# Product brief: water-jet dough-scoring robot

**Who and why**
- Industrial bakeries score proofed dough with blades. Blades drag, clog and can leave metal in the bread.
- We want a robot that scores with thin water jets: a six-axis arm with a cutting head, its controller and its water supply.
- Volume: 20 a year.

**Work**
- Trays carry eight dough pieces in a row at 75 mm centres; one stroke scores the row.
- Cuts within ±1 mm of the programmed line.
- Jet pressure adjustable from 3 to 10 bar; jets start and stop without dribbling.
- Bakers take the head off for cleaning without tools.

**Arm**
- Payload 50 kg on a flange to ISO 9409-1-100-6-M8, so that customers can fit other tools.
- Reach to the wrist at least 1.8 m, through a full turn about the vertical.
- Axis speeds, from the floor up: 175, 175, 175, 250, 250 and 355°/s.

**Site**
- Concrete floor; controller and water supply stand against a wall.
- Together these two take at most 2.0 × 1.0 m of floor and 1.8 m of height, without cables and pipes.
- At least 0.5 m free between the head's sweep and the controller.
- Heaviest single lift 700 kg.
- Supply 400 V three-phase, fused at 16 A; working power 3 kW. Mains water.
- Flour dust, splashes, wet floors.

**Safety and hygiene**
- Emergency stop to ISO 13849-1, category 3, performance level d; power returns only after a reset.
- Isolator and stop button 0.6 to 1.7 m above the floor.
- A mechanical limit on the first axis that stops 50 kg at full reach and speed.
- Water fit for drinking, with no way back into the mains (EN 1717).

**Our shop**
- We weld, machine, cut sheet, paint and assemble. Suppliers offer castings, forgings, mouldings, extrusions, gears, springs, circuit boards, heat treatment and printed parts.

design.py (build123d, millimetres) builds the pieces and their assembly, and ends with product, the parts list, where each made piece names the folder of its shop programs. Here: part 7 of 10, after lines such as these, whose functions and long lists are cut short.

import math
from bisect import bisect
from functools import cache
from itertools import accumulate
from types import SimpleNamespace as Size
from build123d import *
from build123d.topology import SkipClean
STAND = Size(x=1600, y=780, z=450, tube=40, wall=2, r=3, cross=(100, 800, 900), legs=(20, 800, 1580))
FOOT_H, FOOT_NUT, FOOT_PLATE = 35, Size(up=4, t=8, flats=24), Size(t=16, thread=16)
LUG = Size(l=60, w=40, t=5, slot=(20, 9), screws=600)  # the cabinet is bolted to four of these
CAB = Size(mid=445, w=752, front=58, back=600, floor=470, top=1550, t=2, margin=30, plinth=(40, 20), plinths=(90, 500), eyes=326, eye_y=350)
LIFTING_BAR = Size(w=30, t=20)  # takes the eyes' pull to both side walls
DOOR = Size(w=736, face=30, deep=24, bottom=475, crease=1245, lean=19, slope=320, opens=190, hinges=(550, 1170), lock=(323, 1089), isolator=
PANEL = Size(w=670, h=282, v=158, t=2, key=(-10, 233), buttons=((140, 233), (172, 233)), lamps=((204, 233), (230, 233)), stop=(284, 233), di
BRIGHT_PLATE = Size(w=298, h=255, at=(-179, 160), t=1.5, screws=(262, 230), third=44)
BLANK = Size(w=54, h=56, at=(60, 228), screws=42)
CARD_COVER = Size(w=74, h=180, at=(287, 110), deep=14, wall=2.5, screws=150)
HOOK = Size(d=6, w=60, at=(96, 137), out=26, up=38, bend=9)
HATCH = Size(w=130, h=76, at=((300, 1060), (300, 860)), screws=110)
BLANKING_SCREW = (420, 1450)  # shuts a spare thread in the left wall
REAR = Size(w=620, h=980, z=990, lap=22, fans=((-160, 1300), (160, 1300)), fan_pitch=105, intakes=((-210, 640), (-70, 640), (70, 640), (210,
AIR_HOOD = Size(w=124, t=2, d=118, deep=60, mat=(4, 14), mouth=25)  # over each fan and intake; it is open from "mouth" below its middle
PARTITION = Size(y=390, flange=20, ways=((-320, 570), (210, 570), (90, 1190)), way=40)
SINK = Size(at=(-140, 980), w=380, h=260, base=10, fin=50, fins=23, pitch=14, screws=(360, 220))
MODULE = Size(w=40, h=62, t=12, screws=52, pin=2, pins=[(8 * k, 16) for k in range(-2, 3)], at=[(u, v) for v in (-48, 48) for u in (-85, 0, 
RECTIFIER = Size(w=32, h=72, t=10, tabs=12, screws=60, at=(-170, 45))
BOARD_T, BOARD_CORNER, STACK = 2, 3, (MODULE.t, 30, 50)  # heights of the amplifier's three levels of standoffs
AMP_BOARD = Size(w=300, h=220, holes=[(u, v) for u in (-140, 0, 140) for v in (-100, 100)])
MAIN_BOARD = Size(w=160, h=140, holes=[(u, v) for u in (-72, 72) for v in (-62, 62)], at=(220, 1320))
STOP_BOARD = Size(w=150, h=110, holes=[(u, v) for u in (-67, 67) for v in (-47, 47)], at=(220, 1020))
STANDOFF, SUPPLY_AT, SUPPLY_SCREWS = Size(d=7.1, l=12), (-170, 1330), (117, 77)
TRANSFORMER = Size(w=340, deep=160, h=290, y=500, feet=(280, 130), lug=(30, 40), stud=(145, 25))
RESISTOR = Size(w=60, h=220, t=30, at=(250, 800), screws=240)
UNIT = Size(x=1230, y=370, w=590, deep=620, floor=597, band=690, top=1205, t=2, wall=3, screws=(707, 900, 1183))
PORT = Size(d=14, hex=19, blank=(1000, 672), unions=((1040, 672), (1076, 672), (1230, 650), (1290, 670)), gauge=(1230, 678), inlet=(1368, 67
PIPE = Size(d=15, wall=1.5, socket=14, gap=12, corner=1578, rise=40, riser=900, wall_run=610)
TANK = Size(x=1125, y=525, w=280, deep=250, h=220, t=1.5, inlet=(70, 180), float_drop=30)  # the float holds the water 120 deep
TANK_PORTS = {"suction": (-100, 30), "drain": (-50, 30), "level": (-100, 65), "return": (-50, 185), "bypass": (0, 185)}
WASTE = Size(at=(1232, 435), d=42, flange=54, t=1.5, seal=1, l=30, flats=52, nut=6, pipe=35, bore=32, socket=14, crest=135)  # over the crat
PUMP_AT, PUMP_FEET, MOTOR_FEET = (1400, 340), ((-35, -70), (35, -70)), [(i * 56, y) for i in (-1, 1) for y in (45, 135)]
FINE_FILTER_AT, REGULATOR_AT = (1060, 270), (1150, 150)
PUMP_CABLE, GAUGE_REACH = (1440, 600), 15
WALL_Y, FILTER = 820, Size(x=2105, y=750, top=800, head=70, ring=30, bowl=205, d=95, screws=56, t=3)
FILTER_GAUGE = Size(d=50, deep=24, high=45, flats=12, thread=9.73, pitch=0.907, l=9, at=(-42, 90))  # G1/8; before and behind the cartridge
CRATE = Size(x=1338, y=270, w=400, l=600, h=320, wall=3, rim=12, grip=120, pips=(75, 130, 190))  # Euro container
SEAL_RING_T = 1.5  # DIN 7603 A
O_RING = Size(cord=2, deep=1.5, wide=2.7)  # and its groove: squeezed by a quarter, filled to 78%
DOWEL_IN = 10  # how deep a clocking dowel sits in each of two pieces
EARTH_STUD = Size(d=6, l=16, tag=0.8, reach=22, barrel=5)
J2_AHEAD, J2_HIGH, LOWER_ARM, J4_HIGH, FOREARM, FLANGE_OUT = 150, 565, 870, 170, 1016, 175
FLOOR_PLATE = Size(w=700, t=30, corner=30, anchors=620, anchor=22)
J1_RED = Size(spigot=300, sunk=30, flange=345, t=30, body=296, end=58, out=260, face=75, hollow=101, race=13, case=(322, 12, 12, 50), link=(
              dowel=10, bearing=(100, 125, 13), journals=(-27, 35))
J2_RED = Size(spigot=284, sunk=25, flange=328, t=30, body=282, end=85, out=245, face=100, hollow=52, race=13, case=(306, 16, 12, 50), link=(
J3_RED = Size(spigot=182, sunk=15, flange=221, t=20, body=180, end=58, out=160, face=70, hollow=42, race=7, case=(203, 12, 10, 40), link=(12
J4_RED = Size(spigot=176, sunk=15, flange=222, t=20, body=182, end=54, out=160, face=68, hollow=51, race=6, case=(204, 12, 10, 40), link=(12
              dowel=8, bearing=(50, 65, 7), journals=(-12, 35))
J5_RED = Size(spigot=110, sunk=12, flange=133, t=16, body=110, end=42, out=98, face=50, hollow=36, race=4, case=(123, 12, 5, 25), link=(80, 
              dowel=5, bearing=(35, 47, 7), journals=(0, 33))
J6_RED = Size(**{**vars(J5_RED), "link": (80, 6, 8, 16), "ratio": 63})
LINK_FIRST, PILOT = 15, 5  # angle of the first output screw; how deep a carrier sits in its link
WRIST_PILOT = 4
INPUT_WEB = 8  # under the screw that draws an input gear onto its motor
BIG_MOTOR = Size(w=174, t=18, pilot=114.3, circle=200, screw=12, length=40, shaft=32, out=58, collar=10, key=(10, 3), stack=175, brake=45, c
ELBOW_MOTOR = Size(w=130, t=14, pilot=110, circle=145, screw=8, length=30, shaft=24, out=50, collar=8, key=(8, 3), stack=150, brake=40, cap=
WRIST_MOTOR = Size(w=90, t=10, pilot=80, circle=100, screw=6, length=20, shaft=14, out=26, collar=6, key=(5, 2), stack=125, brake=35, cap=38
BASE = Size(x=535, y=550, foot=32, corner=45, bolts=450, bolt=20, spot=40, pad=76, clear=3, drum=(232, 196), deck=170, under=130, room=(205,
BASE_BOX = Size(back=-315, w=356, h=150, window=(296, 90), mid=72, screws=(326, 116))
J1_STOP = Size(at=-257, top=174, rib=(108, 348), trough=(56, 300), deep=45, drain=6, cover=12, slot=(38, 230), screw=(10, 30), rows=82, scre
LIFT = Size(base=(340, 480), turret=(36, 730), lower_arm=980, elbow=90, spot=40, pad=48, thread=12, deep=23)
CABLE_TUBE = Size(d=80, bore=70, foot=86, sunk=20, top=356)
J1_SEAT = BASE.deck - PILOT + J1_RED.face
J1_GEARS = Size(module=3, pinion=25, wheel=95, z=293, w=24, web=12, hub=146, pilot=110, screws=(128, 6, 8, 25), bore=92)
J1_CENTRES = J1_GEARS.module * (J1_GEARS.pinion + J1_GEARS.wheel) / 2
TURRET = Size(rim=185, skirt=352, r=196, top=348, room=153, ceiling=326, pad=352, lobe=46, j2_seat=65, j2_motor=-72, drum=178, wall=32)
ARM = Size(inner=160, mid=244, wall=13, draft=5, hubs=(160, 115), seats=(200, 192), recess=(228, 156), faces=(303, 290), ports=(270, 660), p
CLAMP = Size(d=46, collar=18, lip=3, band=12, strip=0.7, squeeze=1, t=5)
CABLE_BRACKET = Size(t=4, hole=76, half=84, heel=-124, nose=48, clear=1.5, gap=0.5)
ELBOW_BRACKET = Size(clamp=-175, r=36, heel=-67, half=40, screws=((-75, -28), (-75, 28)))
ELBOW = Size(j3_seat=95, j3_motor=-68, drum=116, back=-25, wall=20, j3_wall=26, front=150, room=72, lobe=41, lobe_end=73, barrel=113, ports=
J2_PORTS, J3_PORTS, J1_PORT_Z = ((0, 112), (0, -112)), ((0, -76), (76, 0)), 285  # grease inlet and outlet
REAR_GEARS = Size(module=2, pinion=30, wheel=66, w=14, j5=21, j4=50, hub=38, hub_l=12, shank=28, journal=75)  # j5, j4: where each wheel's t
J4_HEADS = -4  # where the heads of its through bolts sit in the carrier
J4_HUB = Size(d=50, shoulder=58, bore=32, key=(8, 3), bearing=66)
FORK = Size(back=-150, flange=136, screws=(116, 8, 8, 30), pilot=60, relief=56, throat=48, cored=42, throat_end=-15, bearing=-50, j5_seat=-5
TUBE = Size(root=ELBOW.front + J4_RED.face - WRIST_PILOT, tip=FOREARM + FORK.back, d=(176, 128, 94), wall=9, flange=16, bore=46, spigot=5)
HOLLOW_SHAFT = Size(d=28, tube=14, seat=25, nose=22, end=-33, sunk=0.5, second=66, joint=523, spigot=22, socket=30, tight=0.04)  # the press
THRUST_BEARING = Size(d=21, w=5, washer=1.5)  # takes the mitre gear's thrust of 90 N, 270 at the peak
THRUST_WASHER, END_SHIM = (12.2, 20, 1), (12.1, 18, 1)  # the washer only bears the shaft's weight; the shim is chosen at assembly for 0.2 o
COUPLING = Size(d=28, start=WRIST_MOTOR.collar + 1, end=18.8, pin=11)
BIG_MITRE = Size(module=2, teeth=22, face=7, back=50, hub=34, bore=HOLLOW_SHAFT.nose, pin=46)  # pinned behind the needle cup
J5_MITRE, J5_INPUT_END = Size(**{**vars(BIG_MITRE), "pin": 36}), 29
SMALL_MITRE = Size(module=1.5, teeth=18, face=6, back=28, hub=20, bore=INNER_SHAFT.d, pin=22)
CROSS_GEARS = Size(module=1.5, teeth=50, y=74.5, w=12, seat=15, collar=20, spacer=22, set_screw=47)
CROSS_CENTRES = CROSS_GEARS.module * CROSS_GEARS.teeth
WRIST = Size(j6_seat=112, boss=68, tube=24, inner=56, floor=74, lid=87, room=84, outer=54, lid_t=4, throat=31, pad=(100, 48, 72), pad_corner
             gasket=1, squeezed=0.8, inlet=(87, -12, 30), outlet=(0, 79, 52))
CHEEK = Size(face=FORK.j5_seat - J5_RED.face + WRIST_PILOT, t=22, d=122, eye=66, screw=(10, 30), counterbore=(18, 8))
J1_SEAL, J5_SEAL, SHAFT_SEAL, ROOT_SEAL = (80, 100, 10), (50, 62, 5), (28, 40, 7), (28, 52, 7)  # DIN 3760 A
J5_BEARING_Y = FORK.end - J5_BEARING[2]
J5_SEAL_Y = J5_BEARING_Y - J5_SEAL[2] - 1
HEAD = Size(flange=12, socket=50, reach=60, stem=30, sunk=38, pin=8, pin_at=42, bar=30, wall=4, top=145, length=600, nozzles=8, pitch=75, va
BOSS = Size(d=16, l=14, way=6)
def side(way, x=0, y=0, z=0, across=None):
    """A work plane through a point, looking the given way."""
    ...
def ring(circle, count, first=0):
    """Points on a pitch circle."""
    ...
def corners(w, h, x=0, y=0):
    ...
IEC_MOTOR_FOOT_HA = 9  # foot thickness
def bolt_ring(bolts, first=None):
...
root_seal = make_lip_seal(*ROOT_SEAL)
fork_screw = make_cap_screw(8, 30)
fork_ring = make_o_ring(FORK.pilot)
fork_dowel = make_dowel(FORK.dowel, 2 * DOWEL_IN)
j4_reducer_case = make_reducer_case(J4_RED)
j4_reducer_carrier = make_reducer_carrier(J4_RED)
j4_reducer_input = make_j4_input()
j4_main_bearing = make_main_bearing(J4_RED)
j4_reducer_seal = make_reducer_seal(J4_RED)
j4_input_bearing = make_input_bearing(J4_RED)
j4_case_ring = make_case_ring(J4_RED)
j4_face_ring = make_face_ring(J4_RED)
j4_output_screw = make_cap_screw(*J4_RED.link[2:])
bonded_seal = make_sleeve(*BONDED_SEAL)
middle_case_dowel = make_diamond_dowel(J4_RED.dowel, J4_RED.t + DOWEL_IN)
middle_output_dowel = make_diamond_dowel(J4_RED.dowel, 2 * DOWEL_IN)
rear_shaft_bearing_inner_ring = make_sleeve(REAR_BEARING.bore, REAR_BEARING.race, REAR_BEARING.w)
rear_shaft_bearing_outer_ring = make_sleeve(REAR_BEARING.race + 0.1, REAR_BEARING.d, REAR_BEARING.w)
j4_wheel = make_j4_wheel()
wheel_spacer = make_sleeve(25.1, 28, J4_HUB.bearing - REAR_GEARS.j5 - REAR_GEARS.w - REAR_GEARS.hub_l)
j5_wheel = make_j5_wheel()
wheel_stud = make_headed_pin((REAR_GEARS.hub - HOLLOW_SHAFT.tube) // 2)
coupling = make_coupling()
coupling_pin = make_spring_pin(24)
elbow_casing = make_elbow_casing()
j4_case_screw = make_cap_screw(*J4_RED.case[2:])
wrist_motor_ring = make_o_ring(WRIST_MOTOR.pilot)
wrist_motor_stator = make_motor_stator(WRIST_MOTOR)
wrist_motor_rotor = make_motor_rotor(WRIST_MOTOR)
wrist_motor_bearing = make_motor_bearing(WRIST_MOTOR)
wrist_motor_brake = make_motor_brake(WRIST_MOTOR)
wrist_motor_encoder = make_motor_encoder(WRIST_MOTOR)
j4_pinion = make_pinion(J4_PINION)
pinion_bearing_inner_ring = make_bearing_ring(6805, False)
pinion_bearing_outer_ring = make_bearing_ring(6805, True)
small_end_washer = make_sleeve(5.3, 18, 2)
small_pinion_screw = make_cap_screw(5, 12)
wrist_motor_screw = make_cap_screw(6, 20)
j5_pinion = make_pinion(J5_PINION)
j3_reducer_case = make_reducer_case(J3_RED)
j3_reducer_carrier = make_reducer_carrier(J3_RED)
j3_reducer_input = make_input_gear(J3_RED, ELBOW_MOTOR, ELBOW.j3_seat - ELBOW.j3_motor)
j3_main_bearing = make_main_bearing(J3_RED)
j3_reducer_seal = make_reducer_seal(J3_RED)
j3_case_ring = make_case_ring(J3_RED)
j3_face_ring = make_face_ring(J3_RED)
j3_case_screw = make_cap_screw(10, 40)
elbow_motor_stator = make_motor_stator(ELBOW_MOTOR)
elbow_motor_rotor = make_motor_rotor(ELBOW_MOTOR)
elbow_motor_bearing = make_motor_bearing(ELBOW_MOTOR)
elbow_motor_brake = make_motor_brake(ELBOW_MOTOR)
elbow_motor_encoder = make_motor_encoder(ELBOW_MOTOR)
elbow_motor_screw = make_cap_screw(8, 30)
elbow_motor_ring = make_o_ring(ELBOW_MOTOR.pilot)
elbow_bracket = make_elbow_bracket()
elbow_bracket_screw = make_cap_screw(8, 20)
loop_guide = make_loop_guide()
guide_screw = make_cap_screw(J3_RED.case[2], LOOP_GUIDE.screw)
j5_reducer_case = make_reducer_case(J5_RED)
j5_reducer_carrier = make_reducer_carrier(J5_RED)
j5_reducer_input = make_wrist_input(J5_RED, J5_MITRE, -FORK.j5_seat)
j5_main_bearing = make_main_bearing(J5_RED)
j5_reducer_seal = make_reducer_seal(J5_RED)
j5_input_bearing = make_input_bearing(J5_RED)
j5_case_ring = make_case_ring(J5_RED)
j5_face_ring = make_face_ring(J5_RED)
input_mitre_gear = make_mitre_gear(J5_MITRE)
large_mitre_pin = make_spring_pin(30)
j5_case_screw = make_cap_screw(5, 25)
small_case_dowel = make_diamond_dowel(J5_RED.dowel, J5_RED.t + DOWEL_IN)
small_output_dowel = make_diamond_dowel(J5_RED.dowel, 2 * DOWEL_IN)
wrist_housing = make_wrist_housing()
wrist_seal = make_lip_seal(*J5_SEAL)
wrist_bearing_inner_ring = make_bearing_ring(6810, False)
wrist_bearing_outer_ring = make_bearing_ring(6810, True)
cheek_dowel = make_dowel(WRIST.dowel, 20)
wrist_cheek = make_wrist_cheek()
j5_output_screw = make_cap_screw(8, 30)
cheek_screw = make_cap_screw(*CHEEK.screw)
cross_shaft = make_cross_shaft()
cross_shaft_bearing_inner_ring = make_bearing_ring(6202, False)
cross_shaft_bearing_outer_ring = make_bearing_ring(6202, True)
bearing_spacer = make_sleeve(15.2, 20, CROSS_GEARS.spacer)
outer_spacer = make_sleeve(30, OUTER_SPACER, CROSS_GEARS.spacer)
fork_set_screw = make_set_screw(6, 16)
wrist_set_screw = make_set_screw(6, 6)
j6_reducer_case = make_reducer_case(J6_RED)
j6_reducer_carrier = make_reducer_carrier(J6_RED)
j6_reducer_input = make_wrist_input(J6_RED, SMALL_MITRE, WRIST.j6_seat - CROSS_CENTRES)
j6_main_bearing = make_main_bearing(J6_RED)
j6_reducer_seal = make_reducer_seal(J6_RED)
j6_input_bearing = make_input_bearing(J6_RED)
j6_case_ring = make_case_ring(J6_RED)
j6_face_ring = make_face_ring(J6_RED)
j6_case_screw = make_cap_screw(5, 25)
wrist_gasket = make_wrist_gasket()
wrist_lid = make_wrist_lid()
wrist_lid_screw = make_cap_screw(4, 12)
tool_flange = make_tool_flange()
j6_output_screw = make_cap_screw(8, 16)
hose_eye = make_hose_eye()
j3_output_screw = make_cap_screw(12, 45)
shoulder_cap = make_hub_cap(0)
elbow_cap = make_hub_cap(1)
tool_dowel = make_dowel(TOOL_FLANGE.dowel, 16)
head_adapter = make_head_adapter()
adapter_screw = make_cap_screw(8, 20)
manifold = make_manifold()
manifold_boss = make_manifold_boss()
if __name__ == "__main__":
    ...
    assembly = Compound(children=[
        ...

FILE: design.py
        *[at * clinch_nut_m5 for at in spots(INSIDE_AT, SINK_SCREWS, -CAB.t, True)],  # Clinch nut M5
        *[at * clinch_nut_m4 for at in spots(INSIDE_AT, GEAR_SCREWS + SECONDARY_SCREWS, -CAB.t, True) + spots(INSIDE_AT, RESISTOR_SCREWS)],  # Clinch nut M4
        *[at * clinch_standoff for at in spots(INSIDE_AT, POSTS, -CAB.t)],  # Clinch standoff
        *[at * earth_stud for at in [*BAR_STUDS_AT, *BEHIND_STUDS_AT, TRANSFORMER_STUD_AT]],  # Earth stud
        *[at * earth_tag for at in [at * Pos(0, 0, CAB.t) for at in [*BAR_STUDS_AT, *BEHIND_STUDS_AT, TRANSFORMER_STUD_AT]]],  # Earth tag
        *[at * earth_nut for at in [at * Pos(0, 0, CAB.t + EARTH_STUD.tag) for at in [*BAR_STUDS_AT, *BEHIND_STUDS_AT, TRANSFORMER_STUD_AT]]],  # Earth nut
        CAB_AT * front_frame,  # Front frame-1
        RAMP_AT * lock_ramp,  # Lock ramp-1
        *[at * hinge_pin for at in HINGES_AT],  # Hinge pin
        CAB_AT * Pos(0, ROOF_Y, WALL_TOP) * roof,  # Roof-1
        CAB_AT * Pos(0, CAB.eye_y, WALL_TOP - LIFTING_BAR.t) * lifting_bar,  # Lifting bar-1
        *[at * eye_bolt for at in spots(CAB_AT, pair(2 * CAB.eyes, (0, CAB.eye_y)), CAB.top)],  # Eye bolt
        INSIDE_AT * Pos(*PARTITION.ways[0], -CAB.t) * left_grommet,  # Left grommet-1
        INSIDE_AT * Pos(*PARTITION.ways[1], -CAB.t) * right_grommet,  # Right grommet-1
        INSIDE_AT * Pos(*PARTITION.ways[2], -CAB.t) * top_grommet,  # Top grommet-1
        CAB_AT * Pos(0, TRANSFORMER.y, WALL_FOOT) * transformer,  # Transformer-1
        *[at * transformer_screw for at in spots(CAB_AT * Pos(0, TRANSFORMER.y), TRANSFORMER_FEET, CAB.floor, True)],  # Transformer screw
        INSIDE_AT * Pos(*RESISTOR.at, -CAB.t) * Rot(180, 0, 0) * braking_resistor,  # Braking resistor-1
        *[at * gear_screw for at in spots(INSIDE_AT, RESISTOR_SCREWS, -CAB.t - 3, True)],  # Gear screw
        INSIDE_AT * Pos(*SINK.at) * heat_sink,  # Heat sink-1
        INSIDE_AT * Pos(*SINK.at) * sink_gasket,  # Sink gasket-1
        *[at * main_power_module for at in spots(AMP_AT, MODULE.at[:2])],  # Main power module
        *[at * power_module for at in spots(AMP_AT, MODULE.at[2:])],  # Power module
        *[at * module_screw for at in spots(AMP_AT, MODULE_SCREWS, 5)],  # Module screw
        AMP_AT * Pos(*RECTIFIER.at) * rectifier,  # Rectifier-1
        *[at * rectifier_screw for at in spots(AMP_AT, RECTIFIER_SCREWS, RECTIFIER.t)],  # Rectifier screw

        *[at * short_standoff for at in spots(AMP_AT, AMP_BOARD.holes, LEVELS[0] - STACK[0])],  # Short standoff
        AMP_AT * Pos(0, 0, LEVELS[0]) * power_board,  # Power board-1
        *[at * middle_standoff for at in spots(AMP_AT, AMP_BOARD.holes, LEVELS[1] - STACK[1])],  # Middle standoff
        AMP_AT * Pos(0, 0, LEVELS[1]) * link_board,  # Link board-1
        *[at * long_standoff for at in spots(AMP_AT, AMP_BOARD.holes, LEVELS[2] - STACK[2])],  # Long standoff
        AMP_AT * Pos(0, 0, LEVELS[2]) * control_board,  # Control board-1
        *[at * gear_screw for at in spots(AMP_AT, AMP_BOARD.holes, LEVELS[-1] + BOARD_T)],  # Gear screw
        *[at * heat_sink_screw for at in spots(INSIDE_AT, SINK_SCREWS, SINK.base)],  # Heat sink screw
        INSIDE_AT * Pos(*MAIN_BOARD.at, STANDOFF.l - CAB.t) * main_board,  # Main board-1
        INSIDE_AT * Pos(*STOP_BOARD.at, STANDOFF.l - CAB.t) * stop_board,  # Stop board-1
        *[at * gear_screw for at in spots(INSIDE_AT, POSTS, STANDOFF.l - CAB.t + BOARD_T)],  # Gear screw
        INSIDE_AT * Pos(*SUPPLY_AT) * power_supply,  # Power supply-1
        INSIDE_AT * Pos(*SUPPLY_AT) * power_supply_cover,  # Power supply cover-1
        *[at * supply_screw for at in spots(INSIDE_AT, corners(*SUPPLY_SCREWS, *SUPPLY_AT), -CAB.t, True)],  # Supply screw
        INSIDE_AT * Pos(*GEAR_AT[0]) * circuit_breaker,  # Circuit breaker-1
        *[at * contactor for at in spots(INSIDE_AT, GEAR_AT[1:3])],  # Contactor
        INSIDE_AT * Pos(*GEAR_AT[3]) * pump_starter,  # Pump starter-1
        INSIDE_AT * Pos(*SECONDARY_AT) * secondary_breaker,  # Secondary breaker-1
        *[at * gear_screw for at in spots(INSIDE_AT, GEAR_SCREWS + SECONDARY_SCREWS, 4)],  # Gear screw
        *[at * gland for at in GLANDS_AT],  # Gland
        *[at * gland_seal for at in GLANDS_AT],  # Gland seal
        *[at * gland_dome for at in GLANDS_AT],  # Gland dome
        *[at * gland_nut for at in GLANDS_AT[:-1]],  # Gland nut
        GLANDS_AT[-1] * gland_nut,  # Gland nut-7
        BACK_AT * Pos(0, REAR.z) * rear_cover,  # Rear cover-1
        *[at * clinch_nut_m5 for at in spots(BACK_AT, INTAKE_SCREWS, 0, True)],  # Clinch nut M5
        COVER_STUD_AT * earth_stud,  # Earth stud-11
        COVER_STUD_AT * Pos(0, 0, CAB.t) * earth_tag,  # Earth tag-11
        COVER_STUD_AT * Pos(0, 0, CAB.t + EARTH_STUD.tag) * earth_nut,  # Earth nut-11
        *[at * fan for at in FANS_AT],  # Fan
        *[at * fan_rotor for at in FANS_AT],  # Fan rotor
        *[at * fan_leads for at in FANS_AT],  # Fan leads
        *[at * air_hood for at in spots(BACK_AT, REAR.fans + REAR.intakes, CAB.t)],  # Air hood
        *[at * fan_screw for at in spots(BACK_AT, FAN_SCREWS, CAB.t + AIR_HOOD.t)],  # Fan screw
        *[at * hood_screw for at in spots(BACK_AT, INTAKE_SCREWS, CAB.t + AIR_HOOD.t)],  # Hood screw
        *[at * cap_screw for at in spots(BACK_AT, REAR_SCREWS, CAB.t)],  # Cap screw
        side("-Y", CAB.mid, CAB.front, FRAME_CREASE - GASKET_GAP, "-X").location * lower_gasket,  # Lower gasket-1
        FRAME_SLOPE_AT * Pos(0, GASKET_GAP) * upper_gasket,  # Upper gasket-1
        *[at * hinge_ring for at in HINGES_AT],  # Hinge ring
        CAB_AT * door,  # Door-1
        *[at * hinge_top for at in HINGES_AT],  # Hinge top
        *[at * clinch_nut_m4 for at in spots(PANEL_AT, BRIGHT_SCREWS + BLANK_SCREWS, -CAB.t, True)],  # Clinch nut M4
        DOOR_STUD_AT * earth_stud,  # Earth stud-12
        DOOR_STUD_AT * Pos(0, 0, CAB.t) * earth_tag,  # Earth tag-12
        DOOR_STUD_AT * Pos(0, 0, CAB.t + EARTH_STUD.tag) * earth_nut,  # Earth nut-12
        on_panel((0, PANEL.v), 0) * operator_panel,  # Operator panel-1
        on_panel(HOOK.at, 0) * pendant_hook,  # Pendant hook-1
        on_panel(BRIGHT_PLATE.at) * bright_plate,  # Bright plate-1
        on_panel(BLANK.at) * meter_blank,  # Meter blank-1
        *[at * panel_screw for at in spots(PANEL_AT, BRIGHT_SCREWS, PANEL.t + BRIGHT_PLATE.t) + spots(PANEL_AT, BLANK_SCREWS, PANEL.t + CAB.t)],  # Panel screw
        on_panel(CARD_COVER.at) * card_cover,  # Card cover-1
        *[at * card_cover_screw for at in spots(PANEL_AT, CARD_SCREWS, -CAB.t, True)],  # Card cover screw
        on_panel(PANEL.key) * mode_switch,  # Mode switch-1
        on_panel(PANEL.key) * mode_switch_lock,  # Mode switch lock-1
        on_panel(PANEL.key) * mode_switch_nut,  # Mode switch nut-1
        on_panel(PANEL.key) * mode_switch_contacts,  # Mode switch contacts-1
        *[at * push_button for at in spots(PANEL_AT, PANEL.buttons, PANEL.t)],  # Push button
        on_panel(PANEL.buttons[0]) * reset_lens,  # Reset lens-1
        on_panel(PANEL.buttons[1]) * start_lens,  # Start lens-1
        *[at * push_button_nut for at in spots(PANEL_AT, PANEL.buttons, 0, True)],  # Push button nut
        *[at * lamp for at in spots(PANEL_AT, PANEL.lamps, PANEL.t)],  # Lamp
        *[at * lamp_leads for at in spots(PANEL_AT, PANEL.lamps, PANEL.t)],  # Lamp leads
        on_panel(PANEL.lamps[0]) * fault_lens,  # Fault lens-1
        on_panel(PANEL.lamps[1]) * power_lens,  # Power lens-1
        *[at * lamp_nut for at in spots(PANEL_AT, PANEL.lamps, PANEL.t)],  # Lamp nut
        on_panel(PANEL.stop) * stop_disc,  # Stop disc-1
        STOP_AT * stop_button_body,  # Stop button body-1
        STOP_AT * stop_button_head,  # Stop button head-1
        on_panel(PANEL.stop) * stop_button_nut,  # Stop button nut-1
        STOP_AT * stop_button_contacts,  # Stop button contacts-1
        ISOLATOR_AT * isolator_plate,  # Isolator plate-1
        ISOLATOR_AT * isolator_knob,  # Isolator knob-1
        ISOLATOR_AT * isolator_switch,  # Isolator switch-1
        LOCK_AT * lock_barrel,  # Lock barrel-1
        LOCK_AT * lock_nut,  # Lock nut-1
        *[at * cable_saddle for at in spots(DOOR_AT, DOOR.clips, -CAB.t, True)],  # Cable saddle
        *[at * saddle_screw for at in spots(DOOR_AT, DOOR.clips)],  # Saddle screw
        LOCK_AT * lock_plug,  # Lock plug-1
        *[at * hatch for at in spots(LEFT_AT, from_the_left(HATCH.at))],  # Hatch
        *[at * hatch_screw for at in spots(LEFT_AT, from_the_left(HATCH_SCREWS), CAB.t) + spots(LEFT_AT, from_the_left([BLANKING_SCREW]))],  # Hatch screw
        *[at * cabinet_screw for at in spots(CAB_AT, [(i * LUG.screws / 2, y) for i in (-1, 1) for y in CAB.plinths], STAND.z - LUG.t, True)],  # Cabinet screw
        UNIT_AT * tray,  # Tray-1
        TRAY_STUD_AT * earth_stud,  # Earth stud-13
        TRAY_STUD_AT * Pos(0, 0, UNIT.t) * earth_tag,  # Earth tag-13
        TRAY_STUD_AT * Pos(0, 0, UNIT.t + EARTH_STUD.tag) * earth_nut,  # Earth nut-13
        *[at * post for at in POSTS_AT],  # Post
        *[at * foot_plate for at in [at * Pos(-POST_L / 2) * Rot(0, -90, 0) for at in POSTS_AT]],  # Foot plate
        *[at * top_rail for at in [UNIT_AT * Rot(0, 0, a) * Pos(0, -POST_Y, UNIT.screws[-1]) for a in (0, 180)]],  # Top rail
        *[at * rivet_nut for at in PANEL_SCREWS_AT],  # Rivet nut
        TRAY_AT * Pos(TANK.x, TANK.y) * tank_shell,  # Tank shell-1
        TANK_AT * Pos(0, TANK.h / 2, -TANK.t) * tank_front,  # Tank front-1
        side("+Y", TANK.x, TANK.y + TANK.deep / 2, TRAY_TOP + TANK.h / 2).location * tank_back,  # Tank back-1
        UNIT_AT * Pos(0, 0, POST_TOP) * unit_lid,  # Unit lid-1
        *[at * foot_nut for at in spots(Location(), UNIT_FEET, STAND.z + FOOT_H + FOOT_NUT.up)],  # Foot nut
        *[at * levelling_stud for at in spots(Location(), UNIT_FEET, STAND.z + FOOT_H)],  # Levelling stud
        *[at * levelling_base for at in spots(Location(), UNIT_FEET, STAND.z + FOOT_H)],  # Levelling base
        *[at * union for at in spots(BAND_AT, PORT.unions)],  # Union
        *[at * tank_seal for at in spots(TANK_AT, TANK_PORTS.values())],  # Tank seal
        *[at * union for at in [TANK_FITTING[name] for name in ("suction", "bypass")]],  # Union
        TANK_FITTING["level"] * level_switch,  # Level switch-1
        TANK_FITTING["return"] * throttle_union,  # Throttle union-1
        TANK_FITTING["drain"] * drain_cock,  # Drain cock-1
        TANK_FITTING["drain"] * drain_cock_handle,  # Drain cock handle-1
        BAND_AT * Pos(*PORT.blank) * blanking_plug,  # Blanking plug-1
        BAND_AT * Pos(*PORT.gauge) * Rot(0, 0, 90) * gauge_elbow,  # Gauge elbow-1
        BAND_AT * Pos(*PORT.inlet) * inlet_elbow,  # Inlet elbow-1
        TANK_AT * Pos(*TANK.inlet, -TANK.t) * float_valve,  # Float valve-1
        *[at * bulkhead_nut for at in spots(BAND_AT, PORTS, -UNIT.t, True)],  # Bulkhead nut
        *[at * bulkhead_nut for at in spots(TANK_AT, TANK_PORTS.values(), -TANK.t, True)],  # Bulkhead nut
        TANK_AT * Pos(*TANK.inlet) * bulkhead_nut,  # Bulkhead nut-13
        WASTE_AT * Pos(0, 0, -WASTE.seal) * waste_seal,  # Waste seal-1
        WASTE_AT * tank_waste,  # Tank waste-1
        facing_in(TRAY_AT, WASTE.at, -UNIT.t) * waste_nut,  # Waste nut-1
        WASTE_AT * Pos(0, 0, -WASTE.socket) * standpipe,  # Standpipe-1
        side("-Z", TANK.x, TANK.y, TRAY_TOP + TANK.h + TANK.t).location * tank_lid,  # Tank lid-1
        PUMP_BASE * Rot(0, 0, -90) * pump_motor,  # Pump motor-1
        PUMP_BASE * Rot(0, 0, -90) * pump_motor_cowl,  # Pump motor cowl-1
        PUMP_BASE * Rot(0, 0, -90) * pump_motor_shaft,  # Pump motor shaft-1
        *[at * motor_nut for at in spots(PUMP_BASE, MOTOR_FEET[0:2], IEC_MOTOR_FOOT_HA)],  # Motor nut
        *[at * motor_nut for at in spots(PUMP_BASE, MOTOR_FEET[2:4], IEC_MOTOR_FOOT_HA)],  # Motor nut
        *[at * motor_bolt for at in spots(PUMP_BASE, MOTOR_FEET, -UNIT.t, True)],  # Motor bolt
        PUMP_BASE * pump,  # Pump-1
        PUMP_SHAFT_AT * pump_crank,  # Pump crank-1
        RELIEF_AT * relief_valve,  # Relief valve-1
        *[at * pump_screw for at in spots(PUMP_BASE, PUMP_FEET, -UNIT.t, True)],  # Pump screw
        TRAY_AT * Pos(*FINE_FILTER_AT) * fine_filter,  # Fine filter-1
        TRAY_AT * Pos(*REGULATOR_AT) * regulator,  # Regulator-1
        *[at * line_unit_screw for at in spots(TRAY_AT, [FINE_FILTER_AT, REGULATOR_AT], -UNIT.t, True)],  # Line unit screw
        TRAY_AT * Pos(*PUMP_CABLE, -UNIT.t) * grommet,  # Grommet-1
        *[at * end_panel for at in ENDS_AT],  # End panel
        *[at * side_panel for at in SIDES_AT],  # Side panel
        *[at * unit_screw for at in [place * Pos(0, 0, UNIT.t) for place in PANEL_SCREWS_AT]],  # Unit screw
        GAUGE_AT * gauge_stem,  # Gauge stem-1
        GAUGE_AT * gauge_case,  # Gauge case-1
        GAUGE_AT * gauge_dial,  # Gauge dial-1
        GAUGE_AT * gauge_pointer,  # Gauge pointer-1
        STUB_AT * Pos(0, 0, PIPE.gap) * inlet_pipe,  # Inlet pipe-1
        RISER_AT * Rot(0, 180, 0) * pipe_elbow,  # Pipe elbow-1
        on(RISER_AT, "+Y", y=PIPE.gap) * riser,  # Riser-1
        RISER_AT * Pos(0, PIPE.riser) * Rot(180, 0, 0) * pipe_elbow,  # Pipe elbow-2
        on(WALL_PIPE_AT, "+X", PIPE.gap) * wall_pipe,  # Wall pipe-1
        *[at * pipe_clip for at in [on(WALL_PIPE_AT, "+X", x) for x in (45, WALL_PIPE_L - 45)]],  # Pipe clip
        on(WALL_PIPE_AT, "+X", PIPE.gap + WALL_PIPE_L) * hose_adapter,  # Hose adapter-1
        FILTER_AT * filter_head,  # Filter head-1
        FILTER_AT * filter_bowl,  # Filter bowl-1
        FILTER_AT * filter_bracket,  # Filter bracket-1
        *[at * filter_screw for at in spots(FILTER_AT, pair(FILTER.screws, (0, 0)), FILTER.t)],  # Filter screw
        FILTER_AT * filter_cross,  # Filter cross-1
        *[FILTER_AT * Pos(x, 0) * filter_gauge for x in FILTER_GAUGE.at],  # Filter gauge
        *[FILTER_AT * Pos(x, 0) * filter_dial for x in FILTER_GAUGE.at],  # Filter dial
        Pos(CRATE.x, CRATE.y) * crate,  # Crate-1
        BASE_AT * Pos(0, 0, -FLOOR_PLATE.t) * floor_plate,  # Floor plate-1
        *[at * floor_cover for at in FLOOR_COVERS_AT],  # Floor cover
        TURRET_AT * turret,  # Turret-1
        TURRET_AT * Pos(0, 0, TURRET.ceiling + 2) * cable_tube_seal,  # Cable tube seal-1
        J1_AT * j1_reducer_case,  # J1 reducer case-1
        J1_OUT * j1_reducer_carrier,  # J1 reducer carrier-1
        J1_AT * j1_reducer_input,  # J1 reducer input-1
        *[at * j1_main_bearing for at in [J1_AT * Pos(0, 0, z) for z in (0.2 * J1_RED.race - J1_RED.sunk, J1_RED.end - 3 * J1_RED.race)]],  # J1 main bearing
        J1_AT * Pos(0, 0, J1_RED.end - J1_RED.race) * j1_reducer_seal,  # J1 reducer seal-1
        *[at * j1_input_bearing for at in [J1_OUT * Pos(0, 0, z) for z in J1_RED.journals]],  # J1 input bearing
        J1_AT * Pos(0, 0, CASE_GROOVE) * j1_case_ring,  # J1 case ring-1
        J1_OUT * Pos(0, 0, J1_RED.face - O_RING.deep / 2) * j1_face_ring,  # J1 face ring-1
        J1_AT * Pos(*case_dowel(J1_RED)[0], -DOWEL_IN) * large_case_dowel,  # Large case dowel-1
        J1_OUT * link_dowel_at(J1_RED) * large_output_dowel,  # Large output dowel-1
        TURRET_AT * Pos(0, 0, J1_GEARS.z) * j1_wheel,  # J1 wheel-1
        *[at * j1_wheel_screw for at in spots(TURRET_AT, bolt_ring(J1_GEARS.screws), J1_GEARS.z + J1_GEARS.web)],  # J1 wheel screw
        *[at * j1_case_screw for at in spots(J1_AT, bolt_ring(J1_RED.case), J1_RED.t)],  # J1 case screw
        BASE_AT * base,  # Base-1
        BASE_AT * Pos(0, 0, BASE.deck - PILOT - CABLE_TUBE.sunk) * cable_tube,  # Cable tube-1
        SLIDER_AT * stop_slider,  # Stop slider-1
        *[at * crush_tube for at in CRUSH_TUBES_AT],  # Crush tube
        STOP_COVER_AT * stop_cover,  # Stop cover-1
        *[at * stop_cover_screw for at in spots(STOP_COVER_AT, STOP_SCREWS, J1_STOP.cover)],  # Stop cover screw
        *[at * arm_eye for at in ARM_EYES_AT],  # Arm eye
        *[at * base_dowel for at in spots(BASE_AT, BASE_DOWELS, -2 * DOWEL_IN)],  # Base dowel
        *[at * j1_output_screw for at in spots(J1_OUT, bolt_ring(J1_RED.link, LINK_FIRST), J1_SEAT - BASE.under)],  # J1 output screw
        *[at * base_bolt for at in spots(BASE_AT, corners(BASE.bolts, BASE.bolts), BASE.foot - 2)],  # Base bolt
        PLATE_AT * connector_plate,  # Connector plate-1
        *[at * earth_stud for at in PLATE_STUDS_AT],  # Earth stud
        *[at * Pos(0, 0, PLATE_T) * earth_tag for at in PLATE_STUDS_AT],  # Earth tag
        *[at * Pos(0, 0, PLATE_T + EARTH_STUD.tag) * earth_nut for at in PLATE_STUDS_AT],  # Earth nut
        PLATE_AT * Pos(*HOSE_WAY, PLATE_T) * hose_tee,  # Hose tee-1
        facing_in(PLATE_AT, HOSE_WAY, 0) * bulkhead_nut,  # Bulkhead nut-14
        *[at * connector_plate_screw for at in spots(PLATE_AT, corners(*BASE_BOX.screws), PLATE_T)],  # Connector plate screw
        PLATE_AT * Pos(ROBOT_PLUG.at[0], 0, PLATE_T) * signal_connector,  # Signal connector-1
        PLATE_AT * Pos(ROBOT_PLUG.at[1], 0, PLATE_T) * upper_axes_connector,  # Upper axes connector-1
        PLATE_AT * Pos(ROBOT_PLUG.at[2], 0, PLATE_T) * robot_connector,  # Robot connector-1
        PLATE_AT * Pos(BATTERY_BOX.at, 0, PLATE_T) * battery_box,  # Battery box-1
        *[at * connector_screw for at in spots(PLATE_AT, PLUG_SCREWS, PLATE_T + 4)],  # Connector screw
        *[at * Pos(0, 0, O_RING.deep / 2) * main_motor_ring for at in (M1_AT, M2_AT)],  # Main motor ring
        M1_AT * main_motor_stator,  # Main motor stator-1
        M1_AT * J1_MESH * main_motor_rotor,  # Main motor rotor-1
        M1_AT * Pos(0, 0, -BIG_MOTOR.t - 3.9) * main_motor_bearing,  # Main motor bearing-1
        M1_AT * main_motor_brake,  # Main motor brake-1
        M1_AT * main_motor_encoder,  # Main motor encoder-1
        M1_AT * J1_MESH * j1_pinion,  # J1 pinion-1
        M1_AT * Pos(0, 0, J1_PINION.washer) * large_end_washer,  # Large end washer-1
        M1_AT * Pos(0, 0, J1_PINION.washer + 4) * large_pinion_screw,  # Large pinion screw-1

        BRACKET_AT * cable_bracket,  # Cable bracket-1
        facing_in(BRACKET_AT, (0, 0), CABLE_BRACKET.t) * cable_bracket,  # Cable bracket-2
        *[at * main_motor_screw for at in spots(BRACKET_AT, BRACKET_SCREWS, CABLE_BRACKET.t) + spots(BRACKET_AT, [(-2 * J1_CENTRES - x, y) for x, y in BRACKET_SCREWS])],  # Main motor screw
        round_the_bundle(BRACKET_AT) * turret_clamp,  # Turret clamp-1
        BRACKET_AT * Pos(0, 0, CABLE_BRACKET.t) * Rot(0, 0, 180) * wide_band,  # Wide band-1
        J2_AT * j2_reducer_case,  # J2 reducer case-1
        J2_OUT * j2_reducer_carrier,  # J2 reducer carrier-1
        J2_AT * Rot(0, 0, 90) * j2_reducer_input,  # J2 reducer input-1
        *[at * j2_main_bearing for at in [J2_AT * Pos(0, 0, z) for z in (0.2 * J2_RED.race - J2_RED.sunk, J2_RED.end - 3 * J2_RED.race)]],  # J2 main bearing
        J2_AT * Pos(0, 0, J2_RED.end - J2_RED.race) * j2_reducer_seal,  # J2 reducer seal-1
        J2_AT * Pos(0, 0, CASE_GROOVE) * j2_case_ring,  # J2 case ring-1
        J2_OUT * Pos(0, 0, J2_RED.face - O_RING.deep / 2) * j2_face_ring,  # J2 face ring-1
        J2_AT * Pos(*case_dowel(J2_RED)[0], -DOWEL_IN) * large_case_dowel,  # Large case dowel-2
        J2_OUT * link_dowel_at(J2_RED) * large_output_dowel,  # Large output dowel-2
        *[at * j2_case_screw for at in spots(J2_AT, bolt_ring(J2_RED.case), J2_RED.t)],  # J2 case screw
        M2_AT * main_motor_stator,  # Main motor stator-2
        M2_AT * main_motor_rotor,  # Main motor rotor-2
        M2_AT * Pos(0, 0, -BIG_MOTOR.t - 3.9) * main_motor_bearing,  # Main motor bearing-2
        M2_AT * main_motor_brake,  # Main motor brake-2
        M2_AT * main_motor_encoder,  # Main motor encoder-2
        *[at * main_motor_screw for at in spots(M2_AT, ring(BIG_MOTOR.circle, 4, 45), -BIG_MOTOR.t, True)],  # Main motor screw
        M2_AT * Pos(0, 0, BIG_MOTOR.out + INPUT_WEB) * large_pinion_screw,  # Large pinion screw-2
        *[at * grease_nipple for at in [J2_BACK * Pos(*J2_PORTS[0]), on(TURRET_AT, "-Y", 0, 4 - TURRET.r, J1_PORT_Z)]],  # Grease nipple
        *[at * grease_plug for at in [J2_BACK * Pos(*J2_PORTS[1]), on(TURRET_AT, "+Y", 0, TURRET.r - 4, J1_PORT_Z)]],  # Grease plug
        LOWER_AT * lower_arm,  # Lower arm-1
        *[round_the_bundle(at) * port_bush for at in PORTS_AT],  # Port bush
        *[at * clamp_band for at in PORTS_AT],  # Clamp band
        *[at * j2_output_screw for at in spots(on(LOWER_AT, "+Y"), bolt_ring(J2_RED.link, LINK_FIRST), ARM.seats[0])],  # J2 output screw
        HOLLOW_AT * hollow_shaft,  # Hollow shaft-1
        HOLLOW_AT * Pos(0, 0, STEADY_AT) * steady_bearing,  # Steady bearing-1
        HOLLOW_AT * rear_hollow_shaft,  # Rear hollow shaft-1
        *[at * needle_bearing_cup for at in CUPS_AT],  # Needle bearing cup
        *[at * needle_bearing_needles for at in CUPS_AT],  # Needle bearing needles
        HOLLOW_AT * Pos(0, 0, BIG_MITRE.back) * front_shaft_bearing_inner_ring,  # Front shaft bearing inner ring-1
        HOLLOW_AT * Pos(0, 0, BIG_MITRE.back) * front_shaft_bearing_outer_ring,  # Front shaft bearing outer ring-1
        HOLLOW_AT * large_mitre_gear,  # Large mitre gear-1
        *[at * mitre_gear_stud for at in [across(HOLLOW_AT * Rot(0, 0, a), BIG_MITRE.pin, BIG_MITRE.hub / 2) for a in (0, 180)]],  # Mitre gear stud
        INNER_AT * inner_shaft,  # Inner shaft-1
        INNER_AT * small_mitre_gear,  # Small mitre gear-1
        across(INNER_AT, SMALL_MITRE.pin, -10) * small_mitre_pin,  # Small mitre pin-1
        INNER_AT * Pos(0, 0, SMALL_MITRE.back) * thrust_bearing_shaft_washer,  # Thrust bearing shaft washer-1
        HOLLOW_AT * Pos(0, 0, -HOLLOW_SHAFT.end - THRUST_BEARING.washer) * thrust_bearing_housing_washer,  # Thrust bearing housing washer-1
        FORK_AT * wrist_fork,  # Wrist fork-1
        FORK_AT * side("-X", across="+Z").location * bearing_sleeve,  # Bearing sleeve-1
        HOLLOW_AT * Pos(0, 0, SLEEVE_END) * Rot(180, 0, 0) * shaft_seal,  # Shaft seal-1
        on(FORK_AT, "+X", FORK.back + O_RING.deep / 2) * fork_ring,  # Fork ring-1
        on(FORK_AT, "+X", FORK.back - DOWEL_IN) * Pos(*FORK_DOWEL[0]) * fork_dowel,  # Fork dowel-1
        FOREARM_AT * forearm,  # Forearm-1
        on(FOREARM_AT, "-X", TUBE.root + WRIST_PILOT + ROOT_SEAL[2] + 1) * root_seal,  # Root seal-1
        *[at * fork_screw for at in spots(on(FOREARM_AT, "+X"), bolt_ring(FORK.screws), TUBE.tip - TUBE.flange, True)],  # Fork screw
        J4_AT * j4_reducer_case,  # J4 reducer case-1
        J4_OUT * j4_reducer_carrier,  # J4 reducer carrier-1
        J4_AT * j4_reducer_input,  # J4 reducer input-1
        *[at * j4_main_bearing for at in [J4_AT * Pos(0, 0, z) for z in (0.2 * J4_RED.race - J4_RED.sunk, J4_RED.end - 3 * J4_RED.race)]],  # J4 main bearing
        J4_AT * Pos(0, 0, J4_RED.end - J4_RED.race) * j4_reducer_seal,  # J4 reducer seal-1
        *[at * j4_input_bearing for at in [J4_OUT * Pos(0, 0, z) for z in J4_RED.journals]],  # J4 input bearing
        J4_AT * Pos(0, 0, CASE_GROOVE) * j4_case_ring,  # J4 case ring-1
        J4_OUT * Pos(0, 0, J4_RED.face - O_RING.deep / 2) * j4_face_ring,  # J4 face ring-1
        J4_AT * Pos(*case_dowel(J4_RED)[0], -DOWEL_IN) * middle_case_dowel,  # Middle case dowel-1
        J4_OUT * link_dowel_at(J4_RED, in_link=True) * middle_output_dowel,  # Middle output dowel-1
        *[at * j4_output_screw for at in spots(J4_OUT, bolt_ring(J4_RED.link, LINK_FIRST), J4_HEADS, True)],  # J4 output screw
        *[at * bonded_seal for at in spots(J4_OUT, bolt_ring(J4_RED.link, LINK_FIRST), J4_HEADS)],  # Bonded seal
        HOLLOW_AT * Pos(0, 0, HOLLOW_SHOULDER) * rear_shaft_bearing_inner_ring,  # Rear shaft bearing inner ring-1
        HOLLOW_AT * Pos(0, 0, HOLLOW_SHOULDER) * rear_shaft_bearing_outer_ring,  # Rear shaft bearing outer ring-1
        on(FOREARM_AT, "+X", REAR_GEARS.j4) * j4_wheel,  # J4 wheel-1
        HOLLOW_AT * Pos(0, 0, FOREARM - J4_HUB.bearing) * wheel_spacer,  # Wheel spacer-1
        on(FOREARM_AT, "+X", REAR_GEARS.j5) * j5_wheel,  # J5 wheel-1
        *[at * wheel_stud for at in [across(on(FOREARM_AT, "+X", REAR_GEARS.j5, spin=a), J5_WHEEL_PIN, REAR_GEARS.hub / 2) for a in (0, 180)]],  # Wheel stud
        INNER_AT * Pos(0, 0, HOLLOW_END) * thrust_washer,  # Thrust washer-1
        INNER_AT * Pos(0, 0, HOLLOW_END + THRUST_WASHER[2]) * end_shim,  # End shim-1
        COUPLING_AT * coupling,  # Coupling-1
        across(INNER_AT, FOREARM - COUPLING.pin, -12) * coupling_pin,  # Coupling pin-1
        ELBOW_AT * elbow_casing,  # Elbow casing-1
        *[at * j4_case_screw for at in spots(J4_AT, bolt_ring(J4_RED.case), J4_RED.t)],  # J4 case screw
        *[at * Pos(0, 0, O_RING.deep / 2) * wrist_motor_ring for at in (M4_AT, M5_AT, M6_AT)],  # Wrist motor ring
        *[at * Pos(0, 0, PINION_JOURNAL) * pinion_bearing_inner_ring for at in (M4_AT, M5_AT)],  # Pinion bearing inner ring
        *[at * Pos(0, 0, PINION_JOURNAL) * pinion_bearing_outer_ring for at in (M4_AT, M5_AT)],  # Pinion bearing outer ring
        M4_AT * wrist_motor_stator,  # Wrist motor stator-1
        M4_AT * REAR_MESH * wrist_motor_rotor,  # Wrist motor rotor-1
        M4_AT * Pos(0, 0, -WRIST_MOTOR.t - 3.9) * wrist_motor_bearing,  # Wrist motor bearing-1
        M4_AT * wrist_motor_brake,  # Wrist motor brake-1
        M4_AT * wrist_motor_encoder,  # Wrist motor encoder-1
        M4_AT * REAR_MESH * j4_pinion,  # J4 pinion-1
        M4_AT * Pos(0, 0, J4_PINION.washer) * small_end_washer,  # Small end washer-1
        M4_AT * Pos(0, 0, J4_PINION.washer + 2) * small_pinion_screw,  # Small pinion screw-1
        *[at * wrist_motor_screw for at in spots(M4_AT, ring(WRIST_MOTOR.circle, 4, 45), -WRIST_MOTOR.t, True)],  # Wrist motor screw
        M5_AT * wrist_motor_stator,  # Wrist motor stator-2
        M5_AT * REAR_MESH * wrist_motor_rotor,  # Wrist motor rotor-2
        M5_AT * Pos(0, 0, -WRIST_MOTOR.t - 3.9) * wrist_motor_bearing,  # Wrist motor bearing-2
        M5_AT * wrist_motor_brake,  # Wrist motor brake-2
        M5_AT * wrist_motor_encoder,  # Wrist motor encoder-2
        M5_AT * REAR_MESH * j5_pinion,  # J5 pinion-1
        M5_AT * Pos(0, 0, J5_PINION.washer) * small_end_washer,  # Small end washer-2
        M5_AT * Pos(0, 0, J5_PINION.washer + 2) * small_pinion_screw,  # Small pinion screw-2
        *[at * wrist_motor_screw for at in spots(M5_AT, ring(WRIST_MOTOR.circle, 4, 45), -WRIST_MOTOR.t, True)],  # Wrist motor screw
        M6_AT * wrist_motor_stator,  # Wrist motor stator-3
        COUPLING_AT * wrist_motor_rotor,  # Wrist motor rotor-3
        M6_AT * Pos(0, 0, -WRIST_MOTOR.t - 3.9) * wrist_motor_bearing,  # Wrist motor bearing-3
        M6_AT * wrist_motor_brake,  # Wrist motor brake-3
        M6_AT * wrist_motor_encoder,  # Wrist motor encoder-3
        *[at * wrist_motor_screw for at in spots(M6_AT, ring(WRIST_MOTOR.circle, 4, 45), -WRIST_MOTOR.t, True)],  # Wrist motor screw
        J3_AT * j3_reducer_case,  # J3 reducer case-1
        J3_OUT * j3_reducer_carrier,  # J3 reducer carrier-1
        J3_AT * Rot(0, 0, 90) * j3_reducer_input,  # J3 reducer input-1
        *[at * j3_main_bearing for at in [J3_AT * Pos(0, 0, z) for z in (0.2 * J3_RED.race - J3_RED.sunk, J3_RED.end - 3 * J3_RED.race)]],  # J3 main bearing
        J3_AT * Pos(0, 0, J3_RED.end - J3_RED.race) * j3_reducer_seal,  # J3 reducer seal-1
        J3_AT * Pos(0, 0, CASE_GROOVE) * j3_case_ring,  # J3 case ring-1
        J3_OUT * Pos(0, 0, J3_RED.face - O_RING.deep / 2) * j3_face_ring,  # J3 face ring-1
        J3_AT * Pos(*case_dowel(J3_RED)[0], -DOWEL_IN) * middle_case_dowel,  # Middle case dowel-2
        J3_OUT * link_dowel_at(J3_RED) * middle_output_dowel,  # Middle output dowel-2
        *[at * j3_case_screw for at in spots(J3_AT, [p for p in bolt_ring(J3_RED.case) if p not in GUIDE_SCREWS], J3_RED.t)],  # J3 case screw
        GUIDE_AT * loop_guide,  # Loop guide-1
        *[at * guide_screw for at in spots(GUIDE_AT, GUIDE_SCREWS, CLAMP.t)],  # Guide screw
        M3_AT * Pos(0, 0, O_RING.deep / 2) * elbow_motor_ring,  # Elbow motor ring-1
        M3_AT * elbow_motor_stator,  # Elbow motor stator-1
        M3_AT * elbow_motor_rotor,  # Elbow motor rotor-1
        M3_AT * Pos(0, 0, -ELBOW_MOTOR.t - 3.9) * elbow_motor_bearing,  # Elbow motor bearing-1
        M3_AT * elbow_motor_brake,  # Elbow motor brake-1
        M3_AT * elbow_motor_encoder,  # Elbow motor encoder-1
        *[at * elbow_motor_screw for at in spots(M3_AT, ring(ELBOW_MOTOR.circle, 4, 45), -ELBOW_MOTOR.t, True)],  # Elbow motor screw
        M3_AT * Pos(0, 0, ELBOW_MOTOR.out + INPUT_WEB) * large_pinion_screw,  # Large pinion screw-3
        *[at * grease_nipple for at in [J3_BACK * Pos(*J3_PORTS[0]), ELBOW_AT * Pos(ELBOW.ports[0], 0, J4_HIGH + ELBOW.port_z)]],  # Grease nipple
        *[at * grease_plug for at in [J3_BACK * Pos(*J3_PORTS[1]), ELBOW_AT * Pos(ELBOW.ports[1], 0, J4_HIGH + ELBOW.port_z)]],  # Grease plug
        J3_BACK * elbow_bracket,  # Elbow bracket-1
        *[at * elbow_bracket_screw for at in spots(J3_BACK, ELBOW_BRACKET.screws, CLAMP.t)],  # Elbow bracket screw
        *[round_the_bundle(at) * bundle_clamp for at in CLAMPS_AT],  # Bundle clamp
        *[at * Pos(0, 0, CLAMP.t) * clamp_band for at in CLAMPS_AT],  # Clamp band
        J5_AT * j5_reducer_case,  # J5 reducer case-1
        J5_OUT * j5_reducer_carrier,  # J5 reducer carrier-1
        J5_AT * Rot(0, 0, J5_SPIN) * j5_reducer_input,  # J5 reducer input-1
        *[at * j5_main_bearing for at in [J5_AT * Pos(0, 0, z) for z in (0.2 * J5_RED.race - J5_RED.sunk, J5_RED.end - 3 * J5_RED.race)]],  # J5 main bearing
        J5_AT * Pos(0, 0, J5_RED.end - J5_RED.race) * j5_reducer_seal,  # J5 reducer seal-1
        *[at * j5_input_bearing for at in [J5_OUT * Pos(0, 0, z) for z in J5_RED.journals]],  # J5 input bearing
        J5_AT * Pos(0, 0, CASE_GROOVE) * j5_case_ring,  # J5 case ring-1
        J5_OUT * Pos(0, 0, J5_RED.face - O_RING.deep / 2) * j5_face_ring,  # J5 face ring-1
        J5_AT * Pos(*case_dowel(J5_RED)[0], -DOWEL_IN) * small_case_dowel,  # Small case dowel-1
        J5_OUT * link_dowel_at(J5_RED) * small_output_dowel,  # Small output dowel-1
        J5_MITRE_AT * input_mitre_gear,  # Input mitre gear-1
        across(J5_MITRE_AT, J5_MITRE.pin, -15) * large_mitre_pin,  # Large mitre pin-1
        *[at * j5_case_screw for at in spots(J5_AT, bolt_ring(J5_RED.case), J5_RED.t)],  # J5 case screw
        WRIST_AT * wrist_housing,  # Wrist housing-1
        on(WRIST_AT, "+Y", y=J5_SEAL_Y) * wrist_seal,  # Wrist seal-1
        on(WRIST_AT, "+Y", y=J5_BEARING_Y) * wrist_bearing_inner_ring,  # Wrist bearing inner ring-1
        on(WRIST_AT, "+Y", y=J5_BEARING_Y) * wrist_bearing_outer_ring,  # Wrist bearing outer ring-1
        *[at * cheek_dowel for at in spots(CHEEK_AT, CHEEK_DOWELS, -10)],  # Cheek dowel
        CHEEK_AT * wrist_cheek,  # Wrist cheek-1
        *[at * j5_output_screw for at in spots(CHEEK_AT, bolt_ring(J5_RED.link, LINK_FIRST), WRIST_PILOT + CHEEK_HEADS)],  # J5 output screw
        *[at * cheek_screw for at in spots(CHEEK_AT, CHEEK_SCREWS, CHEEK.t - CHEEK.counterbore[1])],  # Cheek screw
        CROSS_1_AT * cross_shaft,  # Cross shaft-1
        CROSS_1_AT * Pos(0, 0, FORK.end - CROSS_BEARING[2]) * cross_shaft_bearing_inner_ring,  # Cross shaft bearing inner ring-1
        CROSS_1_AT * Pos(0, 0, FORK.end - CROSS_BEARING[2]) * cross_shaft_bearing_outer_ring,  # Cross shaft bearing outer ring-1
        CROSS_1_AT * Pos(0, 0, SMALL_MITRE.back + CROSS_BEARING[2]) * bearing_spacer,  # Bearing spacer-1
        CROSS_1_AT * Pos(0, 0, SMALL_MITRE.back + CROSS_BEARING[2]) * outer_spacer,  # Outer spacer-1
        CROSS_1_AT * Pos(0, 0, SMALL_MITRE.back) * cross_shaft_bearing_inner_ring,  # Cross shaft bearing inner ring-2
        CROSS_1_AT * Pos(0, 0, SMALL_MITRE.back) * cross_shaft_bearing_outer_ring,  # Cross shaft bearing outer ring-2
        CROSS_1_AT * small_mitre_gear,  # Small mitre gear-2
        across(CROSS_1_AT, SMALL_MITRE.pin, -10) * small_mitre_pin,  # Small mitre pin-2
        CROSS_2_AT * cross_shaft,  # Cross shaft-2
        CROSS_2_AT * Pos(0, 0, FORK.end - CROSS_BEARING[2]) * cross_shaft_bearing_inner_ring,  # Cross shaft bearing inner ring-3
        CROSS_2_AT * Pos(0, 0, FORK.end - CROSS_BEARING[2]) * cross_shaft_bearing_outer_ring,  # Cross shaft bearing outer ring-3
        CROSS_2_AT * Pos(0, 0, SMALL_MITRE.back + CROSS_BEARING[2]) * bearing_spacer,  # Bearing spacer-2
        CROSS_2_AT * Pos(0, 0, SMALL_MITRE.back + CROSS_BEARING[2]) * outer_spacer,  # Outer spacer-2
        CROSS_2_AT * Pos(0, 0, SMALL_MITRE.back) * cross_shaft_bearing_inner_ring,  # Cross shaft bearing inner ring-4
        CROSS_2_AT * Pos(0, 0, SMALL_MITRE.back) * cross_shaft_bearing_outer_ring,  # Cross shaft bearing outer ring-4
        CROSS_2_AT * small_mitre_gear,  # Small mitre gear-3
        across(CROSS_2_AT, SMALL_MITRE.pin, -10) * small_mitre_pin,  # Small mitre pin-3
        FORK_AT * Pos(0, CROSS_GEARS.set_screw, OUTER_SPACER / 2 + 16) * fork_set_screw,  # Fork set screw-1
        on(WRIST_AT, "+X", CROSS_CENTRES + OUTER_SPACER / 2 + 6, CROSS_GEARS.set_screw) * wrist_set_screw,  # Wrist set screw-1
        J6_AT * j6_reducer_case,  # J6 reducer case-1
        J6_OUT * j6_reducer_carrier,  # J6 reducer carrier-1
        J6_AT * Rot(0, 0, J6_SPIN) * j6_reducer_input,  # J6 reducer input-1
        *[at * j6_main_bearing for at in [J6_AT * Pos(0, 0, z) for z in (0.2 * J6_RED.race - J6_RED.sunk, J6_RED.end - 3 * J6_RED.race)]],  # J6 main bearing
        J6_AT * Pos(0, 0, J6_RED.end - J6_RED.race) * j6_reducer_seal,  # J6 reducer seal-1
        *[at * j6_input_bearing for at in [J6_OUT * Pos(0, 0, z) for z in J6_RED.journals]],  # J6 input bearing
        J6_AT * Pos(0, 0, CASE_GROOVE) * j6_case_ring,  # J6 case ring-1
        J6_OUT * Pos(0, 0, J6_RED.face - O_RING.deep / 2) * j6_face_ring,  # J6 face ring-1
        J6_AT * Pos(*case_dowel(J6_RED)[0], -DOWEL_IN) * small_case_dowel,  # Small case dowel-2
        J6_OUT * link_dowel_at(J6_RED) * small_output_dowel,  # Small output dowel-2
        J6_MITRE_AT * small_mitre_gear,  # Small mitre gear-4
        across(J6_MITRE_AT, SMALL_MITRE.pin, -10) * small_mitre_pin,  # Small mitre pin-4
        *[at * j6_case_screw for at in spots(J6_AT, bolt_ring(J6_RED.case), J6_RED.t)],  # J6 case screw

        on(WRIST_AT, "+Y", y=WRIST.lid) * wrist_gasket,  # Wrist gasket-1
        LID_AT * wrist_lid,  # Wrist lid-1
        *[at * wrist_lid_screw for at in spots(LID_AT, LID_SCREWS, WRIST.lid_t)],  # Wrist lid screw
        TOOL_AT * tool_flange,  # Tool flange-1
        *[at * j6_output_screw for at in spots(TOOL_AT, bolt_ring(J6_RED.link, LINK_FIRST), -FLANGE_SUNK)],  # J6 output screw
        *[at * grease_nipple for at in [FORK_AT * Pos(FORK.nipple, 0, 33), WRIST_AT * Pos(*WRIST.inlet)]],  # Grease nipple
        *[at * grease_plug for at in [FORK_AT * Pos(0, 0, FORK.outlet), WRIST_AT * Pos(*WRIST.outlet)]],  # Grease plug
        *[at * hose_eye for at in EYES_AT],  # Hose eye
        *[at * lifting_plug for at in [LOWER_AT * Pos(0, ARM.mid, LIFT.lower_arm), ELBOW_AT * Pos(LIFT.elbow, 0, ELBOW_EYE)]],  # Lifting plug
        *[at * j3_output_screw for at in spots(on(LOWER_AT, "+Y", z=LOWER_ARM), bolt_ring(J3_RED.link, LINK_FIRST), ARM.seats[1])],  # J3 output screw
        on(LOWER_AT, "+Y", 0, ARM.faces[0], 0) * shoulder_cap,  # Shoulder cap-1
        *[at * cap_screw for at in spots(on(LOWER_AT, "+Y", 0, ARM.faces[0], 0), ring(ARM.recess[0] + ARM.cap_lap, 4, 45), ARM.cap_t)],  # Cap screw
        on(LOWER_AT, "+Y", 0, ARM.faces[1], LOWER_ARM) * elbow_cap,  # Elbow cap-1
        *[at * cap_screw for at in spots(on(LOWER_AT, "+Y", 0, ARM.faces[1], LOWER_ARM), ring(ARM.recess[1] + ARM.cap_lap, 4, 45), ARM.cap_t)],  # Cap screw
        TOOL_AT * Pos(*TOOL_DOWEL[0], -8) * tool_dowel,  # Tool dowel-1
        TOOL_AT * head_adapter,  # Head adapter-1
        *[at * adapter_screw for at in spots(TOOL_AT, TOOL_SCREWS, HEAD.flange)],  # Adapter screw
        MANIFOLD_AT * manifold,  # Manifold-1
        *[at * manifold_boss for at in [*spots(MANIFOLD_AT, NOZZLES_AT, HEAD.bar / 2), *(port * Pos(0, 0, -BOSS.l - SEAL_RING_T) for port in (VALVE_AT, BLEED_AT, *PLUGS_AT))]],  # Manifold boss
